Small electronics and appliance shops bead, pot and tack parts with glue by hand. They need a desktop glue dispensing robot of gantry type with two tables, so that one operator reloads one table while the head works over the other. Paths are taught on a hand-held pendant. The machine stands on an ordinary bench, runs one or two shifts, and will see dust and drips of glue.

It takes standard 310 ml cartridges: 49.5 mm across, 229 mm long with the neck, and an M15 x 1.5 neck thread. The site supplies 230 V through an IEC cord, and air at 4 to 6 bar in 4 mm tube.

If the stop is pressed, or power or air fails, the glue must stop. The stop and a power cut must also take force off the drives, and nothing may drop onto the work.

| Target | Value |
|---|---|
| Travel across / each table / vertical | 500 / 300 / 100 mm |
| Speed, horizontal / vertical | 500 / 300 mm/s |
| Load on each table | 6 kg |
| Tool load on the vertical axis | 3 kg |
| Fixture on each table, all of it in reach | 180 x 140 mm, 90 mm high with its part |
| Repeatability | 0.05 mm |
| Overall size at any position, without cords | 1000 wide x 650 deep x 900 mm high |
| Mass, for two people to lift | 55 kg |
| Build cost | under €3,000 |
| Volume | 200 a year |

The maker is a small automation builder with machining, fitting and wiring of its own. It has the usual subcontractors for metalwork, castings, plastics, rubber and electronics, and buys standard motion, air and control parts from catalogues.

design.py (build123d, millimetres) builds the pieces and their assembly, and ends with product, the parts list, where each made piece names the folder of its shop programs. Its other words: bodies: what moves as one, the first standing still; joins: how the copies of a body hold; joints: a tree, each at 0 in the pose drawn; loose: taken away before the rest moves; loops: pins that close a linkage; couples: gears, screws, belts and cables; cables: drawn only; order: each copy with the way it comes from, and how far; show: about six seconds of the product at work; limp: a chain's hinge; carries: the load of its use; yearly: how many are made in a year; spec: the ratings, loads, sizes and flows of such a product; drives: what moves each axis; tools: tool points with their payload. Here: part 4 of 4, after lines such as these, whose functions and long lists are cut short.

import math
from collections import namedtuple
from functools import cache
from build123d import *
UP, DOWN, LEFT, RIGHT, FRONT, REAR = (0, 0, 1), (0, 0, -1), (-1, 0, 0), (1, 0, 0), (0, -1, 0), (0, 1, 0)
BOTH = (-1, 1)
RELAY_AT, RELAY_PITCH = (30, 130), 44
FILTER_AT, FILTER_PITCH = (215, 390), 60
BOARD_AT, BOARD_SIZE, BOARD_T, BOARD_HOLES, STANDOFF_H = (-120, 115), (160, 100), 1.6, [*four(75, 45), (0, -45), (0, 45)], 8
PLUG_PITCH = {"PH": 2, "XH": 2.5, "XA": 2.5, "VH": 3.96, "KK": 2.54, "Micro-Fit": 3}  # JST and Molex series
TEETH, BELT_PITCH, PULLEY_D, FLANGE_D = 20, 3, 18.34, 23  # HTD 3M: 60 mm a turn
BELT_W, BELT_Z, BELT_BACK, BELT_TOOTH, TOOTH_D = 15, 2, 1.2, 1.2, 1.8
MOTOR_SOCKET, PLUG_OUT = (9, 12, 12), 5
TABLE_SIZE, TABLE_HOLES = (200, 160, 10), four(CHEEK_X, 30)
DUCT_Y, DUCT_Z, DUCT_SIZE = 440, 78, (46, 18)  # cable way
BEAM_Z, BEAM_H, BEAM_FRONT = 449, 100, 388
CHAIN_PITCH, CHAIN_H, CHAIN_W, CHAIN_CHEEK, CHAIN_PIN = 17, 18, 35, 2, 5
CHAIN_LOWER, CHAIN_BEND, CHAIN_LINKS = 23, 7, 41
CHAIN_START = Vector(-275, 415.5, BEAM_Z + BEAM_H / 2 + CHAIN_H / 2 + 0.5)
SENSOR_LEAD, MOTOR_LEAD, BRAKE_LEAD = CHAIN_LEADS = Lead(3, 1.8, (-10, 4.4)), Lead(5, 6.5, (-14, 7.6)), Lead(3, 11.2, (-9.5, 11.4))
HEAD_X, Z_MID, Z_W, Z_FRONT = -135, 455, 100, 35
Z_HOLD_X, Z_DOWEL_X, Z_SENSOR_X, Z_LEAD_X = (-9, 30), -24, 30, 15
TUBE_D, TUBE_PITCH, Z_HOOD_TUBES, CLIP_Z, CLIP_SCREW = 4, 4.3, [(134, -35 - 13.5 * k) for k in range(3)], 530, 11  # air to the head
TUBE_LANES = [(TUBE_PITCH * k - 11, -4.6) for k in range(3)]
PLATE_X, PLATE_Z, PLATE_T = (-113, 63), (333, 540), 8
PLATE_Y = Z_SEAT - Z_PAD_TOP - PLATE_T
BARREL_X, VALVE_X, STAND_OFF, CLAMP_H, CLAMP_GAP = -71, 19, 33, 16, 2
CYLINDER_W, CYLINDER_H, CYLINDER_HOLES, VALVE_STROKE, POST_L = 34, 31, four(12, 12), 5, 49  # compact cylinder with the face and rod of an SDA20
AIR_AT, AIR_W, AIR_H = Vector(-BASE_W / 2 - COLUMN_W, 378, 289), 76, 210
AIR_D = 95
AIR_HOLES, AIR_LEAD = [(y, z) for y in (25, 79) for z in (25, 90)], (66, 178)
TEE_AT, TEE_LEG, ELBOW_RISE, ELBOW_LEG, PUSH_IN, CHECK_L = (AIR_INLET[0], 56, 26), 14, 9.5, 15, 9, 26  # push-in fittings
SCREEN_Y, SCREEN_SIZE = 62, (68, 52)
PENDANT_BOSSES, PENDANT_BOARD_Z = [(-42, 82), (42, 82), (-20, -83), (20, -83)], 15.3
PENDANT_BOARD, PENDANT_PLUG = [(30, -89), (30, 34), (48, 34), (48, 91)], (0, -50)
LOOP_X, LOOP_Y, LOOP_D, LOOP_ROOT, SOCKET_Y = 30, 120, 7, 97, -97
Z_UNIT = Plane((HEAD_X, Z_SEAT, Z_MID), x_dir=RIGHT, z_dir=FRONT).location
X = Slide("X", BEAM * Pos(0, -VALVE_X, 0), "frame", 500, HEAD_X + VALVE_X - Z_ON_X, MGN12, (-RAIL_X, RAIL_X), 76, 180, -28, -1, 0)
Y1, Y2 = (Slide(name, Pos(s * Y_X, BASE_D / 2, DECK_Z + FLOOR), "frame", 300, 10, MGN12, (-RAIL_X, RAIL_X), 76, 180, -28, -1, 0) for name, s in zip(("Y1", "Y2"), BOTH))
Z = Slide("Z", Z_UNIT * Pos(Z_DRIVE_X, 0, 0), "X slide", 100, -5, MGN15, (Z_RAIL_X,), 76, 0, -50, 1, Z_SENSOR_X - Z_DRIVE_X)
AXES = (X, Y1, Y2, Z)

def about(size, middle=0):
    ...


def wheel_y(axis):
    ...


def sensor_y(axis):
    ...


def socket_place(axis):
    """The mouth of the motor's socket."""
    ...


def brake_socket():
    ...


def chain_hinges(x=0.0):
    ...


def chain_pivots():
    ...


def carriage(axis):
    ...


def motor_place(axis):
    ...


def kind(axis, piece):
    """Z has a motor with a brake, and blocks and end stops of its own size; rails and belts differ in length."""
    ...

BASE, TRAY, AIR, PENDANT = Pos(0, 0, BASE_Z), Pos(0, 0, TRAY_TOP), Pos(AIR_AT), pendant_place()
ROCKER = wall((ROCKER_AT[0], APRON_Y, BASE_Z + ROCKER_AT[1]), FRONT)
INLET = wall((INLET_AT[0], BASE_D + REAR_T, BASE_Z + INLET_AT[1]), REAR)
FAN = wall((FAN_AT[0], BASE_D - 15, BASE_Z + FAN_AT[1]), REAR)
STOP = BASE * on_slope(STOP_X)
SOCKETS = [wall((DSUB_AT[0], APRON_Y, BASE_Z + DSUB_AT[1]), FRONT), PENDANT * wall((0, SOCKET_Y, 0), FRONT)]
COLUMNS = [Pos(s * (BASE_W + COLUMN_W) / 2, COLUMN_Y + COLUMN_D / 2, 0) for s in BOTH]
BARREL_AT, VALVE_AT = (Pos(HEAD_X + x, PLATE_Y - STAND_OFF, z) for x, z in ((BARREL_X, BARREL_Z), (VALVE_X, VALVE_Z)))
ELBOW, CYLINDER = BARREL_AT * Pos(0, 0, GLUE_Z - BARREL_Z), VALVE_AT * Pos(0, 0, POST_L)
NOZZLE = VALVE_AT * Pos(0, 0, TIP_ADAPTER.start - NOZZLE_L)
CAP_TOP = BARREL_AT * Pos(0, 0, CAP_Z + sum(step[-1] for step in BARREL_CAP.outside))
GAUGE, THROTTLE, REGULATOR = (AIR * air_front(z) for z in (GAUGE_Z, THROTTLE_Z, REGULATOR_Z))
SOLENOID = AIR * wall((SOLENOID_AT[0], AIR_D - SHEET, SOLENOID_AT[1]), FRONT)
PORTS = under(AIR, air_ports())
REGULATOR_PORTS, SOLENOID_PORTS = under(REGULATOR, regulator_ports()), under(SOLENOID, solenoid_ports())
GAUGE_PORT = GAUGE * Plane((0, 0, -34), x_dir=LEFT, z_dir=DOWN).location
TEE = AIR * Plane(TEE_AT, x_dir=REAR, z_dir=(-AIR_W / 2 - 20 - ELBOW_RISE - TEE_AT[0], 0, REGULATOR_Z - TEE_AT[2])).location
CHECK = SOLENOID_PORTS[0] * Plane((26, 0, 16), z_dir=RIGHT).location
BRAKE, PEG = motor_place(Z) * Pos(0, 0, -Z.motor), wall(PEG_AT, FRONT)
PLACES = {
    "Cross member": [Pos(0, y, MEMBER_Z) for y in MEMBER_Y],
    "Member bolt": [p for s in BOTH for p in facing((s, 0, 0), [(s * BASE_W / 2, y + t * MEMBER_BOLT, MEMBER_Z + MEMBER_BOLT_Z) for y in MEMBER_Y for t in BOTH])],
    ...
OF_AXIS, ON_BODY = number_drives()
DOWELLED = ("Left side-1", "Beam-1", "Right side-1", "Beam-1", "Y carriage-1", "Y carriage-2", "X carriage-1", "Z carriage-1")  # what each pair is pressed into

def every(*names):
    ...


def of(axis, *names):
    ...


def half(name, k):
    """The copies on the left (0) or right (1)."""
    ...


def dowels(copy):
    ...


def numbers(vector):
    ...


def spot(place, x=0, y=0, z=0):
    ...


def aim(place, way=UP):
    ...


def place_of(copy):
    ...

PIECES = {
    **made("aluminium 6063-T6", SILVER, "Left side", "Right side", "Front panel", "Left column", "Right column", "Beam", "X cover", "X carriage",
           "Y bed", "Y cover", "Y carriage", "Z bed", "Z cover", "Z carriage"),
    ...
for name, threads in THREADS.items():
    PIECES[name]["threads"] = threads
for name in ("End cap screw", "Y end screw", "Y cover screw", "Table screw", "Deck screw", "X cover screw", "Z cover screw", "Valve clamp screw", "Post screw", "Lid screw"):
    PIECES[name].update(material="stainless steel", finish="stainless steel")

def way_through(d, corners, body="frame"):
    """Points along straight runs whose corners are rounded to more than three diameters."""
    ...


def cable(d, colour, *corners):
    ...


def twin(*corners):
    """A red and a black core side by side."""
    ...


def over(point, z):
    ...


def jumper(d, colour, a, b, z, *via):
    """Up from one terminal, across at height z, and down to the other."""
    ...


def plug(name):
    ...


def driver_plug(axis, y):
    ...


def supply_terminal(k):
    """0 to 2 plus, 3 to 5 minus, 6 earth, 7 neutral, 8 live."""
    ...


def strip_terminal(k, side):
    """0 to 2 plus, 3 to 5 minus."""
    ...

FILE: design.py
def up_the_column(start, lane, y, z=BEAM_Z):
    """From a terminal on the tray, through the left side and up the left column."""
    x = COLUMNS[0].position.X
    return [start, over(start, DUCT_Z), (lane, start[1] + 40, DUCT_Z), (lane, y, DUCT_Z), (x, y, DUCT_Z), (x, y, z)]


def along_chain(y, z=0):
    """A point in each link after the first, at one place across the chain."""
    return [[f"chain {k + 1}", spot(place, CHAIN_PITCH / 2, y, z), aim(place, RIGHT)] for k, place in enumerate(PLACES["Chain link"]) if k]


def through_chain(lead, start, lane, duct_y, *tail):
    """Up the column, out of the top of the beam, along the chain and into the Z unit."""
    rise = CHAIN_START + lead.rises
    fixed = [*up_the_column(start, lane, duct_y), over(rise, BEAM_Z + 10), rise, CHAIN_START + (CHAIN_PITCH / 2, lead.lane, 0)]
    moving = [chain_pivots()[-1] + (0, lead.lane, 0), *tail]
    return {"d": lead.d, "finish": "black plastic", "through": way_through(lead.d, fixed) + along_chain(lead.lane) + way_through(lead.d, moving, "X slide")}


def wiring():
    lead = {axis.name: Vector(spot(motor_place(axis) * socket_place(axis), z=PLUG_OUT)) for axis in AXES}
    home = {axis.name: Vector(spot(axis.frame, axis.sensor_x, sensor_y(axis), -2)) for axis in AXES}
    brake = Vector(spot(BRAKE * brake_socket(), z=PLUG_OUT))
    relay, mains = TRAY * Pos(*RELAY_AT, 28), TRAY * Pos(*FILTER_AT, 33)
    lug, to_supply, to_front, to_rear, rear_lug, front_lug = (Vector(spot(place, 13, 0, 6)) for place in PLACES["Earth lug"])
    end, cables = chain_pivots()[-1], []
    for s, colour, terminal in ((1, "brown", 8), (-1, "blue", 7)):
        a, b, c = spot(mains, 8 * s, 18), spot(mains, 8 * s, -18), supply_terminal(terminal)
        cables += [cable(2.5, colour, spot(INLET, -7 * s, 0, -22), spot(INLET, -7 * s, 0, -40), over(a, 75), a),
                   cable(2.5, colour, b, over(b, 85), (b[0], 60, 85), spot(ROCKER, 6 * s, 6, -45), spot(ROCKER, 6 * s, 6, -22)),
                   cable(2.5, colour, spot(ROCKER, 6 * s, -3, -22), spot(ROCKER, 6 * s, -3, -45), over(c, 64), c)]
    cables += [cable(2.5, "green", spot(INLET, 0, -10, -22), spot(INLET, 0, -10, -40), over(lug, 65), lug),
               jumper(2.5, "green", to_supply, supply_terminal(6), 50),
               jumper(2.5, "green", to_front, front_lug, 38, (170, 50)),
               cable(2.5, "green", to_rear, over(to_rear, rear_lug.Z), rear_lug + (0, -25, 0), rear_lug),
               jumper(3, "red", supply_terminal(0), spot(relay, 7, -10), 85, (110, 90)),
               jumper(3, "red", spot(relay, 7, 10), strip_terminal(0, -1), 75),
               jumper(3, "black", supply_terminal(3), strip_terminal(3, 1), 78, (140, 155)),
               jumper(2, "red", supply_terminal(1), Vector(plug("supply")) - (PLUG_PITCH["VH"] / 2, 0, 0), 66, (150, 60), (-20, 60)),
               jumper(2, "black", supply_terminal(4), Vector(plug("supply")) + (PLUG_PITCH["VH"] / 2, 0, 0), 62, (170, 60), (-20, 60)),
               jumper(3, "grey", plug("relay"), spot(relay, -7, 0), 74),
               *twin(plug("fan"), over(plug("fan"), 102), (-25, 400, 102), spot(FAN, 20, 24, -25), spot(FAN, 20, 24, 0)),
               cable(4, "grey", spot(SOCKETS[0], z=-6), spot(SOCKETS[0], z=-30), over(plug("pendant"), 64), plug("pendant")),
               *twin(spot(STOP, 4, 0, -37), spot(STOP, 4, 0, -50), (200, 45, 80), (-60, 45, 80), over(plug("stop"), 80), plug("stop")),
               *twin(spot(STOP, -4, 0, -37), spot(STOP, -4, 0, -46), (190, 38, 86), (-60, 52, 86), over(plug("stop 2"), 86), plug("stop 2")),
               jumper(2, "red", strip_terminal(0, 1), Vector(plug("drives")) - (PLUG_PITCH["XA"] / 2, 0, 0), 56, (40, 92))]
    for k, button in enumerate(PLACES["Push button"]):
        tail, to = spot(button, z=-58 - 5 * k), plug(f"button {k + 1}")
        cables.append(cable(3, "grey", spot(button, z=-32), tail, (to[0], 30, tail[2]), over(to, tail[2]), to))
    for k, axis in enumerate((X, Z, Y1, Y2)):
        cables += [jumper(3, "grey", plug(f"{axis.name} driver"), driver_plug(axis, -35), 70),
                   *[jumper(2.5, colour, strip_terminal(first + k % 2, BOTH[k // 2]), driver_plug(axis, y), 98 - 4.5 * k) for colour, first, y in (("red", 1, -2.5), ("black", 4, 2.5))]]
    for axis, z in ((Y1, 92), (Y2, 96)):
        start, to, sensor = driver_plug(axis, 30), lead[axis.name], plug(f"{axis.name} home")
        cables += [cable(5, "black", start, over(start, to.Z), to + (0, -40, 0), to),
                   cable(3, "black", sensor, over(sensor, z), over(home[axis.name], z), home[axis.name])]
    coil, box_y, box_z = Vector(spot(SOLENOID, 0, 58, 27.5)), AIR_AT.Y + AIR_LEAD[0], AIR_AT.Z + AIR_LEAD[1]
    return cables + [
        cable(5, "black", *up_the_column(driver_plug(X, 30), -225, 455), (140, 455, BEAM_Z), lead["X"] + (-45, 0, 0), lead["X"]),
        cable(3, "black", *up_the_column(plug("X home"), -256, 438), (home["X"].X, 438, BEAM_Z), home["X"]),
        cable(3, "grey", *up_the_column(plug("solenoid"), -250, box_y, box_z), (coil.X, box_y, box_z), coil),
        cable(3, "grey", spot(PORTS[5], z=-13), spot(PORTS[5], z=-22), spot(AIR, -27, 49, 33), spot(AIR, -27, 49, 150), spot(SOLENOID, 9, 45, 30)),
        through_chain(MOTOR_LEAD, driver_plug(Z, 30), -262, 431, over(lead["Z"], end.Z), lead["Z"]),
        through_chain(BRAKE_LEAD, plug("brake"), -244, 449.5, end + (-25, BRAKE_LEAD.lane, 0), over(brake, end.Z), brake),
        through_chain(SENSOR_LEAD, plug("Z home"), -268, 424, end + (-27, SENSOR_LEAD.lane, 0),
                      *[spot(Z_UNIT, *p) for p in ((36, 100, -24), (36, 64, -24), (Z_LEAD_X, 55, -13), (Z_LEAD_X, 29.5, -13), (Z_SENSOR_X, sensor_y(Z), -13))], home["Z"]),
    ]


def pendant_cables():
    """From the front of the base along the bench, round the right side and up to the pendant; and on inside it."""
    near, far = PLACES["Ferrite"]
    outside = way_through(5, [spot(SOCKETS[0], z=33), spot(SOCKETS[0], z=46), spot(near, z=-42), spot(near, z=58), (-10, -132, 2.6), (115, -76, 2.6), (205, -42, 2.6),
                              (272, -18, 12), (306, -4, 14), (335, 120, 8), (388, 240, 8), (406, 284, 50), (397, 297, 115), spot(far, z=34), spot(far, z=-19)])
    inside = way_through(4, [spot(SOCKETS[1], z=-6), spot(PENDANT, *PENDANT_PLUG), spot(PENDANT, *PENDANT_PLUG, PENDANT_BOARD_Z)], "pendant")
    edge, front, back = SCREEN_Y + SCREEN_SIZE[1] / 2 + 2.5, PENDANT_BOARD_Z + BOARD_T + 1, PENDANT_BOARD_Z - 2
    ribbon = way_through(0.3, [spot(PENDANT, 0, y, z) for y, z in ((edge, front), (edge + 3, front), (edge + 3, back), (edge - 7.5, back), (edge - 7.5, PENDANT_BOARD_Z))], "pendant")
    return [{"d": 5, "finish": "black rubber", "through": outside + [["pendant", spot(SOCKETS[1], z=33), aim(SOCKETS[1], DOWN)]]},
            {"d": 4, "finish": "grey plastic", "through": inside}, {"d": 0.3, "finish": "#c8801e plastic", "through": ribbon}]


def air_tubes():
    """Inlet to tee; tee to regulator, and on to gauge and barrel outlet; tee to check valve and solenoid valve, and on to the outlets, and to throttle and silencer."""
    def box(x, y, z):
        return spot(AIR, x, y, z)

    def leg(elbow, along=ELBOW_LEG - PUSH_IN):
        return spot(elbow, along, 0, ELBOW_RISE)

    inner, stop = [spot(port, z=-12) for port in PORTS], TEE_LEG - PUSH_IN
    (inlet, outlet, gauge), (supply, exhaust, _, cap_side, rod_side) = REGULATOR_PORTS, SOLENOID_PORTS
    return [cable(TUBE_D, "#4aa3e0", *corners) for corners in (
        (inner[2], spot(PORTS[2], z=-TEE_AT[2]), spot(TEE, -stop)),
        (spot(TEE, z=stop), leg(inlet, 35), leg(inlet)),
        (leg(outlet), leg(outlet, 37), spot(PORTS[3], z=60 - AIR_D), inner[3]),
        (leg(gauge), leg(gauge, 37), leg(GAUGE_PORT, 30), leg(GAUGE_PORT)),
        (spot(TEE, stop), spot(TEE, 28.5), spot(CHECK, z=CHECK_L + 14), spot(CHECK, z=CHECK_L - PUSH_IN)),
        (spot(CHECK, z=PUSH_IN), spot(supply, 4, 0, 16)),
        (leg(cap_side), leg(cap_side, 44), box(-13, 40, 183), spot(PORTS[0], z=-27), inner[0]),
        (leg(rod_side), leg(rod_side, 59), spot(PORTS[1], z=-21), inner[1]),
        (leg(exhaust), leg(exhaust, 24), spot(THROTTLE, z=-43), spot(THROTTLE, z=PUSH_IN - 34)),
        (spot(THROTTLE, 11 - PUSH_IN, 0, -20), spot(THROTTLE, 27, 0, -20), box(-11, 27, 84), box(-19, 67, 72), inner[4]))]


def head_tubes():
    """From the three outlets through the chain and the Z hood, round a loop that rolls with Z, to the cylinder's two ports and the barrel's cap."""
    first, second = (Vector(spot(port, z=30)) for port in PORTS[:2])
    third, cap, tubes = Vector(spot(PORTS[3], z=28)), Vector(spot(CAP_TOP, z=28)), []
    starts = ([spot(PORTS[0], z=12), first], [spot(PORTS[1], z=12), second], [spot(PORTS[3], z=12), third, over(third, CHAIN_START.Z)])
    for k, (start, (hood_y, hood_z)) in enumerate(zip(starts, Z_HOOD_TUBES)):
        (y, z), lane = TUBE_LANES[k], BARREL_X + TUBE_PITCH * (1 - k)
        clip, end = Vector(HEAD_X + lane, PLATE_Y + PLATE_T + 2.1, CLIP_Z), chain_pivots()[-1] + (0, y, -z)
        fixed = [*start, CHAIN_START + (-55, y, 0), CHAIN_START + (-22, y, 0), CHAIN_START + (0, y, z), CHAIN_START + (CHAIN_PITCH / 2, y, z)]
        hood = [end, end + (-19, 0, 0), end + (-33, 0, 5), *[spot(Z_UNIT, *p) for p in (
            (-25, hood_y + 5.5, hood_z), (-44, hood_y, hood_z), (lane, hood_y, hood_z), (lane, hood_y, -8), (lane, hood_y - 40, -8))]]
        if k < 2:
            elbow, top = PLACES["Air elbow"][1 - k], CYLINDER.position.Z + 49 + TUBE_PITCH * k
            mouth, ahead = Vector(spot(elbow, 14, 0, 16)), spot(elbow, 31 + 5 * k, 0, 16)
            tail = [over(clip, top), (mouth.X, clip.Y, top), over(ahead, top), ahead, mouth]
        else:
            tail = [over(clip, cap.Z), cap, spot(CAP_TOP, z=12)]
        head = [clip + (0, 20, -55), clip + (0, 0, -55), *tail]  # the loop's foot moves half as far as Z, but is tied to the head here
        tubes.append({"d": TUBE_D, "finish": "clear", "through": way_through(TUBE_D, fixed) + along_chain(y, z)
                      + way_through(TUBE_D, hood, "X slide") + way_through(TUBE_D, head, "Z slide")})
    return tubes


# ---- Order of assembly
def put(copies, way=None, travel=60):
    copies = [copies] if isinstance(copies, str) else copies
    return {"put": copies, **({"from": numbers(way), "travel": travel} if way else {})}


def fit(copies, way=UP, travel=25):
    """Screws, nuts and the like go in along their own axes."""
    ways = {}
    for copy in copies:
        ways.setdefault(tuple(aim(place_of(copy), way)), []).append(copy)
    return [put(some, way, travel) for way, some in ways.items()]


def group(name, steps, way, travel):
    return [{"group": name, "steps": steps}, put(f"@{name}", way, travel)]


def clamp_belt_end(axis, k):
    clamp, end, plate, fixing = (of(axis, name)[k] for name in ("Belt clamp", "Belt end", "Belt plate", "Belt plate screw"))
    return group(f"{axis.name} belt end {k + 1}", [put(clamp), {"put": [end], "in_place": "wound"}, *fit([plate]), *fit([fixing])], aim(axis.frame, DOWN), 40)


def build_drive(axis, slide):
    """The belt's ends are clamped on the bench; its loop goes over the wheels while the motor is slid in."""
    out, back, name = aim(axis.frame), aim(axis.frame, DOWN), axis.name
    rails, blocks, (inner, outer) = of(axis, kind(axis, "rail")), of(axis, kind(axis, "rail block")), (of(axis, f"Bearing {ring} ring") for ring in ("inner", "outer"))
    return [
        put(rails, out), *fit(of(axis, kind(axis, "rail screw"))),
        put(blocks[::2], aim(axis.frame, FRONT), axis.travel + 120), put(blocks[1::2], aim(axis.frame, REAR), axis.travel + 120),
        *fit(of(axis, kind(axis, "end stop"))), *fit(of(axis, "End stop screw")), *fit(of(axis, "Buffer")),
        *fit(of(axis, "Home sensor", "Idler axle")), *fit(of(axis, "Sensor screw")), *fit(of(axis, "Sensor plug"), DOWN, 12), *fit(of(axis, "Axle nut"), travel=12),
        *group(f"{name} idler", [put(of(axis, "Idler")), put([inner[0], outer[0]], back, 20), put(of(axis, "Idler spacer"), out, 20), put([inner[1], outer[1]], out, 20)], out, 40),
        *fit(of(axis, "E-clip"), LEFT, 12),
        *group(f"{name} motor", [put(of(axis, kind(axis, "stepper motor"), kind(axis, "stepper rotor")) + every("Z brake") * (axis is Z)), put(of(axis, "Motor mount"), out), *fit(of(axis, "Motor screw"), travel=90),
                                 put(of(axis, "Pulley"), out), *fit(of(axis, "Pulley set screw"))], back, 120),
        *fit(of(axis, "Mount washer"), travel=90), *fit(of(axis, "Mount screw"), travel=90),
        *fit(of(axis, "Motor plug"), travel=12),
        *group(f"{name} carriage", [put(slide), *fit(dowels(slide)), *clamp_belt_end(axis, 0), *clamp_belt_end(axis, 1), put(of(axis, "Home flag"), back),
                                    *fit(of(axis, "Belt clamp screw", "Flag screw"))], out, 60),
        *fit(of(axis, "Block screw"), travel=40), {"put": of(axis, kind(axis, "belt")), "in_place": "wound"}]


def earth_stud(*studs):
    return [step for name in ("screw", "washer", "lug", "nut") for step in fit([f"Earth {name}-{k}" for k in studs], travel=15)]


def build_base():
    return [
        put("Left side-1"), put("Duct grommet-1", RIGHT), put(every("Cross member"), RIGHT), put("Right side-1", RIGHT, 100), *fit(every("Member bolt")),
        *fit(dowels("Left side-1") + dowels("Right side-1")),
        *[step for k in range(1, 5) for step in group(f"foot {k}", [put([f"Foot-{k}", f"Foot pad-{k}"]), put(f"Foot nut-{k}", UP)], DOWN, 30)],
        *group("tray", [put("Tray-1"), *fit(every("Standoff"), DOWN), *fit(every("Tray nut")),
                        put(every("Power supply", "Supply terminals", "Stepper driver", "Relay", "Terminal strip", "Mains filter", "Filter terminal", "Motion board"), UP),
                        *fit(every("Supply screw", "Unit screw", "Board screw"), travel=45), *earth_stud(1, 2, 3, 4)], DOWN, 80),
        *fit(every("Tray screw")),
        *group("deck", [put("Deck-1"), *fit(every("Cable bush")[:2])], UP, 60), *fit(every("Deck screw"))]


def build_y(axis, k):
    plates = half("Y end plate", k)
    return [
        *group(f"{axis.name} unit", [put(half("Y bed", k)), *build_drive(axis, *half("Y carriage", k))], UP, 120), *fit(half("Y bed screw", k)),
        put(plates[0], FRONT), put(plates[1], REAR), *fit(half("Y end screw", k)), put(half("Y cover", k), UP), *fit(half("Y cover screw", k)),
        put(half("Table", k), UP), *fit(half("Table screw", k))]


def build_bridge():
    return [
        *group("left column", [put("Left column-1"), *fit(every("Duct grommet")[1:] + every("Column bush"))], LEFT, 60),
        *fit(half("Column bolt", 0)[:4], travel=50),
        *group("beam", [put("Beam-1"), *build_drive(X, "X carriage-1"), *fit(every("Beam bush", "Carriage bush") + dowels("Beam-1"))], RIGHT, 30),
        *fit(half("Column bolt", 0)[4:], travel=50), put("Right column-1", RIGHT), *fit(half("Column bolt", 1), travel=50),
        put(every("Column cap"), UP), put("X motor hood-1", REAR), put("X cover-1", FRONT), put("Chain anchor-1", UP),
        *fit(every("Column cap screw", "X hood screw", "X cover screw", "Anchor screw")),
        put("Z bed-1", FRONT), *fit(every("Z bed screw"), travel=45), *build_drive(Z, "Z carriage-1"), put("Brake plug-1", UP, 12),
        put("Z end plate-1", DOWN, 30), put("Z cover-1", UP, 320), put("Z end plate-2", UP, 30), *fit(every("Z end screw", "Z cover screw")),
        *group("Z hood", [put("Z motor hood-1"), *fit(every("Hood nut")), *fit(every("Cable bush")[2:])], REAR, 140), *fit(every("Z hood screw")),
        *[{"put": [link], "in_place": "opened"} for link in every("Chain link", "Chain bracket")], *fit(every("Bracket screw")),
        put("Strain relief-1", RIGHT, 8)]


def build_head():
    packing = ("Seal housing-1", "Stem O-ring-1", "Seal housing-2", "Stem O-ring-2", "Packing washer-1", "Seal housing-3", "Stem O-ring-3", "Packing washer-2", "Gland nut-1")
    return [
        *group("tool plate", [put("Tool plate-1"), put("Tube clip-1", REAR), put(every("Barrel saddle", "Valve saddle"), FRONT), *fit(every("Tube clip screw", "Saddle screw"))], FRONT, 60),
        *fit(every("Tool plate screw")),
        *group("valve and barrel", [
            put("Valve body-1"), *[put(copy, UP) for copy in packing], put("Valve seat-1", DOWN),
            *group("stem", [put("Valve stem-1"), put("Stem bulb-1", DOWN)], DOWN, 160),
            *[put(copy, UP) for copy in every("Stem lock nut", "Stem coupler", "Coupler lock nut")], put(every("Valve post"), UP), *fit(every("Post screw")),
            put(every("Air cylinder", "Cylinder piston"), UP), *fit(every("Cylinder screw"), travel=45), *fit(every("Air elbow")[:2]),
            *[put(copy, DOWN, 90) for copy in every("Seat cap", "Tip O-ring", "Tip adapter", "Nozzle", "Union nut")],
            put("Hose barb-1", LEFT), put("Glue hose-1", LEFT), put("Hose clip-2", LEFT, 70), put("Hose clip-1", LEFT),
            *group("barrel", [put("Barrel base-1"), put("Base O-ring-1", UP), put("Neck gasket-1", UP), put("Barrel-1", UP),
                              put("Seal collar-1", DOWN), put("Glue elbow-1", DOWN)], LEFT, 60)], FRONT, 80),
        put(every("Barrel clamp", "Valve clamp"), FRONT), *fit(every("Barrel clamp screw", "Valve clamp screw"), travel=80),
        put(every("Cartridge", "Cartridge plunger"), UP, 250),
        *group("barrel cap", [put("Barrel cap-1"), put("Cap gasket-1", DOWN), put(every("Cap fitting", "Cap fitting collet"), UP)], UP, 60)]


def build_air_box():
    fittings = [put([f"Bulkhead fitting-{k + 1}", f"Bulkhead collet-{k + 1}"], aim(port), 30) for k, port in enumerate(PORTS[:4])]
    return [
        *group("air box", [put("Air box-1"), *fittings, put(every("Silencer", "Signal socket"), DOWN), *fit(every("Panel nut")[:-1], DOWN, 14),
                           put(every("Pressure gauge", "Gauge dial", "Gauge pointer", "Gauge glass"), FRONT), put("Gauge ring nut-1", REAR, 36), put("Gauge elbow-1", REAR, 15)], LEFT, 60),
        *fit(every("Air box screw"), travel=80),
        *group("regulator", [put("Regulator-1"), *fit(every("Regulator elbow"))], REAR, 33),
        put("Throttle-1", REAR, 33), put(["Regulator nut-1", every("Panel nut")[-1]], FRONT), put("Throttle knob-1", FRONT),
        *group("solenoid valve", [put("Solenoid valve-1"), put("Port silencer-1", LEFT), *fit(every("Solenoid elbow") + ["Air elbow-3"])], LEFT, 80),
        *fit(every("Solenoid screw")), put(every("Air tee", "Check valve"), LEFT), *group("lid", [put("Air box lid-1"), *fit(every("Lid nut"))], LEFT, 60), *fit(every("Lid screw"))]


def close_base():
    """All leads are plugged in through the open front and rear. For service the front panel comes off again: the board lies right behind it."""
    normal = aim(STOP)
    return [
        *group("rear panel", [put("Rear panel-1"), put("Fan-1", FRONT), put("Mains inlet-1", REAR), *fit(every("Fan screw", "Inlet screw")), *fit(every("Inlet nut", "Fan nut")), *earth_stud(5)], REAR, 60),
        *fit(every("Rear panel screw")),
        *group("front panel", [put("Front panel-1"), put(every("Push button", "Stop legend"), normal), put("Emergency stop button-1", normal),
                               put(every("Button nut", "Stop nut"), aim(STOP, DOWN), 45), put(every("Mains switch", "Mains switch rocker"), FRONT),
                               put("D-sub socket-1", FRONT), *fit(every("Socket screw")), *earth_stud(6)], FRONT, 80),
        put("End cap-1", LEFT), put("End cap-2", RIGHT), *fit(every("End cap screw"))]


def build_pendant():
    behind = aim(PENDANT, DOWN)
    return [
        put("Pendant peg-1", FRONT), *fit(every("Peg screw")),
        *group("pendant", [put("Pendant front-1"), *group("keypad", [put("Keypad-1"), put(every("Key pill"), behind)], behind, 60),
                           put("Display-1", behind), put("Pendant board-1", behind), put(["Pendant loop-1", "D-sub socket-2"], behind),
                           put("Pendant back-1", behind), *fit(every("Pendant screw")), *fit(["D-sub plug-2"]), *fit(half("Thumb screw", 1))], UNHOOK, 120),
        *fit(["D-sub plug-1"]), *fit(half("Thumb screw", 0)), put(every("Ferrite"), FRONT)]


def traverse(x0, x1, speed, **others):
    """X moves a link's length at a time, and the chain rolls with it; other axes go from one value to another."""
    count, steps = round(abs(x1 - x0) / CHAIN_PITCH), []
    for k in range(1, count + 1):
        x = x0 + (x1 - x0) * k / count
        hinges = {f"chain {i + 1}": round(a - b, 3) for i, (a, b) in enumerate(zip(chain_hinges(x), chain_hinges())) if i not in CHAIN_FREE}
        steps.append({"move": {"X": x, **{name: a + (b - a) * k / count for name, (a, b) in others.items()}, **hinges}, "seconds": round(CHAIN_PITCH / speed, 3), "steady": True})
    return steps


def bead(x, table):
    return [{"move": {"Z": -42}, "seconds": 0.4}, {"move": {"valve": VALVE_STROKE}, "seconds": 0.15},
            {"move": {table: 80}, "seconds": 0.5}, *traverse(x, x + 34, 120), {"move": {table: 0}, "seconds": 0.5}, *traverse(x + 34, x, 120),
            {"move": {"valve": 0}, "seconds": 0.15}, {"move": {"Z": 30}, "seconds": 0.4}]


UNHOOK, CHAIN_FREE = (0.1, -1, 0.33), (CHAIN_LOWER - 1, CHAIN_LINKS - 1)
TIP, DEGREES_A_MM = spot(NOZZLE), 360 / (TEETH * BELT_PITCH)

product = {
    "name": "Desktop glue dispensing gantry robot with two tables",
    "yearly": 200,
    "pieces": PIECES,
    "bodies": {
        **ON_BODY,
        "X slide": ON_BODY["X slide"] + every("X carriage", "Z bed", "Z bed screw", "Z end plate", "Z end screw", "Z cover", "Z cover screw", "Z motor hood", "Z hood screw",
                                              "Chain bracket", "Bracket screw", "Hood nut", "Carriage bush", "Z brake", "Brake plug", "Strain relief") + dowels("X carriage-1") + every("Cable bush")[2:],
        "Z slide": ON_BODY["Z slide"] + dowels("Z carriage-1") + every("Air elbow")[:2] + every(
            "Z carriage", "Tool plate", "Tool plate screw", "Tube clip", "Tube clip screw", "Neck gasket", "Tip O-ring", "Barrel saddle", "Barrel clamp", "Barrel clamp screw", "Barrel", "Barrel base", "Barrel cap", "Cap gasket", "Cap fitting",
            "Cap fitting collet", "Cartridge", "Cartridge plunger", "Base O-ring", "Saddle screw", "Seal collar", "Glue elbow", "Glue hose", "Hose clip", "Hose barb", "Valve saddle", "Valve clamp",
            "Valve clamp screw", "Valve body", "Valve seat", "Seat cap", "Tip adapter", "Union nut", "Nozzle", "Seal housing", "Stem O-ring", "Packing washer", "Gland nut",
            "Valve post", "Post screw", "Air cylinder", "Cylinder screw"),
        **{f"{axis.name} slide": ON_BODY[f"{axis.name} slide"] + half("Y carriage", k) + half("Table", k) + half("Table screw", k) + dowels(f"Y carriage-{k + 1}") for k, axis in enumerate((Y1, Y2))},
        "valve stem": every("Valve stem", "Stem bulb", "Stem lock nut", "Stem coupler", "Coupler lock nut", "Cylinder piston"),
        "pendant": every("Pendant front", "Pendant back", "Pendant loop", "Pendant board", "Keypad", "Key pill", "Display", "Pendant screw") + ["D-sub socket-2", "D-sub plug-2"] + half("Thumb screw", 1),
        **{f"chain {k + 1}": [link] for k, link in enumerate(every("Chain link"))},
    },
    "joins": [
        *[[ring, of(axis, "Idler")[0], "press"] for axis in AXES for ring in of(axis, "Bearing outer ring")],
        # Self-clinching parts; the serrations that sink into the sheet are left off
        *[[copy, sheet, "press"] for names, sheet in ((("Standoff", "Tray nut"), "Tray-1"), (("Hood nut",), "Z motor hood-1"), (("Lid nut",), "Air box lid-1")) for copy in every(*names)],
        # Grommets grip by their oversize and by lips, and are drawn at the size of their holes
        *[[copy, panel, "press"] for copy, panel in zip(every("Cable bush", "Duct grommet", "Column bush", "Carriage bush", "Beam bush", "Strain relief"),
                                                        every(*["Deck"] * 2, *["Z motor hood"] * 4, "Left side", *["Left column"] * 3, "X carriage", "Beam", "Chain bracket"))],
        *[[pin, DOWELLED[k // 2], "press"] for k, pin in enumerate(every("Dowel"))],
        # Plugs grip by their contacts; these and their latches are left off
        *[[*of(axis, *pair), "press"] for axis in AXES for pair in (("Motor plug", kind(axis, "stepper motor")), ("Sensor plug", "Home sensor"))], ["Brake plug-1", "Z brake-1", "press"],
        *[[copy, "Keypad-1", "overmould"] for copy in every("Key pill")],
        *[[clip, "Glue hose-1", "clamp"] for clip in every("Hose clip")],
        ["Glue hose-1", "Hose barb-1", "press"], ["Glue hose-1", "Glue elbow-1", "press"],  # pushed over barbs that are drawn plain
        ["Throttle knob-1", "Throttle-1", "press"],  # pushed on a knurled stem that is drawn plain
        ["Mains switch-1", "Front panel-1", "snap"],
        ["Display-1", "Pendant board-1", "glue"],  # double-sided tape
    ],
    # The motors and controller hold every axis. Buffers on solid stops stand 0.5 past both ends, and stop a loaded table from full speed in 3 mm.
    # Buttons, rocker, regulator, throttle, keys, the barrel's cap and the cartridge's plunger also move, but have no joints here
    "joints": [
        *[joint for axis in AXES for joint in (
            {"name": axis.name, "type": "slide", "on": axis.on, "moves": f"{axis.name} slide", "at": spot(carriage(axis), PULLEY_D / 2, 0, BELT_Z + BELT_W / 2),
             "axis": aim(axis.frame, REAR), "range": list(about(axis.travel, -axis.now))},
            *[{"name": f"{axis.name} {wheel}", "type": "hinge", "on": axis.on, "moves": f"{axis.name} {wheel}", "at": spot(axis.frame, 0, s * wheel_y(axis), BELT_Z + BELT_W / 2),
               "axis": aim(axis.frame)} for wheel, s in (("motor", 1), ("idler", -1))])],
        {"name": "valve", "type": "slide", "on": "Z slide", "moves": "valve stem", "at": spot(VALVE_AT), "axis": DOWN, "range": [0, VALVE_STROKE]},
        {"name": "pendant", "type": "slide", "on": "frame", "moves": "pendant", "at": spot(PENDANT, 0, LOOP_Y), "axis": UNHOOK, "range": [0, 220], "loose": True},
        *[{"name": f"chain {k + 1}", "type": "hinge", "on": f"chain {k}" if k else "frame", "moves": f"chain {k + 1}", "at": numbers(at), "axis": FRONT,
           "range": [round(-3 - bent, 2), round(28 - bent, 2)] if k else [0, 31], "limp": True} for k, (at, bent) in enumerate(zip(chain_pivots(), chain_hinges()))],
    ],
    # The chain lies on the beam by its weight and its bend rolls along
    "loops": [{"between": [f"chain {CHAIN_LINKS}", "X slide"], "at": numbers(chain_pivots()[-1]), "axis": FRONT}],
    # Each belt is an open length with one end in each clamp, and the motor drives the slide; it is drawn as a closed loop that stands still
    "couples": [couple for axis in AXES for couple in (
        {"follows": f"{axis.name} motor", "drive": axis.name, "ratio": DEGREES_A_MM, "between": of(axis, "Pulley", "Belt clamp")[:2], "belt": of(axis, kind(axis, "belt"))[0]},
        {"follows": f"{axis.name} idler", "drive": f"{axis.name} motor", "ratio": 1, "between": of(axis, "Idler", "Pulley"), "belt": of(axis, kind(axis, "belt"))[0]})],
    # Peak is the holding torque on the 19.1 mm pitch circle; about half of it is left at speed.
    "drives": [
        *[{"joint": axis.name, "by": of(axis, kind(axis, "stepper motor"), kind(axis, "stepper rotor")), "rated": rated, "peak": peak, "speed": speed, "brake": axis is Z}
          for axis, rated, peak, speed in ((X, 100, 200, 500), (Y1, 100, 200, 500), (Y2, 100, 200, 500), (Z, 100, 200, 300))],
        {"joint": "valve", "by": ["Air cylinder-1", "Cylinder piston-1"], "rated": 130, "peak": 155, "speed": 100},
    ],
    "tools": [{"on": "Nozzle-1", "at": TIP, "payload_kg": 3},
              *[{"on": table, "at": spot(place_of(table), z=TABLE_SIZE[2]), "payload_kg": 6} for table in every("Table")]],
    "carries": [{"on": [table], "newtons": 60} for table in every("Table")],
    # 230 V, 2 A: fused inlet > filter > two-pole rocker > power supply. Earth: inlet > tray > power supply, rear panel and front panel, each wire on a stud of its own;
    #   sides, deck and columns are bonded by their screws in bare threads, and hold no mains part.
    # 24 V, 14.6 A, switched: power supply > 30 A relay > terminal strip > four DM542 drivers (4.2 A) > one four-core lead to each 3 A stepper.
    #   The relay's tungsten contact closes first and takes the drivers' inrush. A wire from the strip tells the board if it has stuck, and the board then won't start.
    # 24 V, 0.8 A, always on: power supply > motion board > fan; and through the stop button's first closed contact > relay coil, solenoid valve and Z brake (0.2 A),
    #   each with its own output. So the stop, or a power cut, drops the drives, shuts the glue valve and brakes Z: 2 N m hold 210 N, against 58 N of head and payload.
    #   The board frees the brake only while the strip is live, and switches its output off as soon as the stop opens or the strip sags. A suppressor in place of
    #   a freewheel diode lets the brake grip while the drives still hold. The signal socket lies across the solenoid's coil.
    # 5 V, 1 A, from the motion board's converter: step and direction inputs of the drivers, which the stop button's second closed contact enables;
    #   four home sensors, pendant (with RS232).
    # 3.3 V, 0.1 A, from its regulator: controller, four button inputs. There are no encoders.
    # Each kind of lead has a keyed plug of its own on the board: supply VH 2, drivers PH 4, home sensors XH 3, pendant XH 4, coils XH 2, buttons PH 2,
    #   stop contacts Micro-Fit 2 and PH 3, wire from the strip XA 2, fan KK 2. Like plugs have like pins.
    # Air, 4 to 6 bar: inlet > tee > regulator > gauge and barrel; tee > check valve > solenoid valve, which at rest feeds the cylinder's rod side and holds the valve shut.
    #   The throttle meters the exhaust of the opening stroke only. If the supply is lost, the check valve keeps the glue valve shut while the barrel vents back through the regulator.
    # Leads with several cores are one cable each
    # The three clear air tubes to the head are plugged in when the machine is set up
    "cables": wiring() + pendant_cables() + air_tubes() + head_tubes(),
    # Pulley set screws, rail, block, motor, mount and belt plate screws, buffers and the stem's bulb get medium thread lock.
    # The chain's links snap over each other's pins, and leads and tubes are drawn in before each hood and cover closes
    "order": build_base() + build_y(Y1, 0) + build_y(Y2, 1) + build_bridge() + build_head() + build_air_box() + close_base() + build_pendant(),
    "show": [{"move": {"Y2": -150}, "seconds": 0.6}, *bead(0, "Y1"), *traverse(0, 238, 200, Y1=(0, -150), Y2=(-150, 0)), *bead(238, "Y2")],
    "spec": {"grams": 49000,
             "volts": 230, "watts": 350,
             "flows": [{"of": "glue", "bar": 6, "in": spot(BARREL_AT, z=-5), "out": spot(NOZZLE, z=20), "open": {"valve": VALVE_STROKE}, "shut": {"valve": 0}, "bore": 0.8}],
             "loads": [{"in": "Barrel-1", "bar": 6.9}]},
}
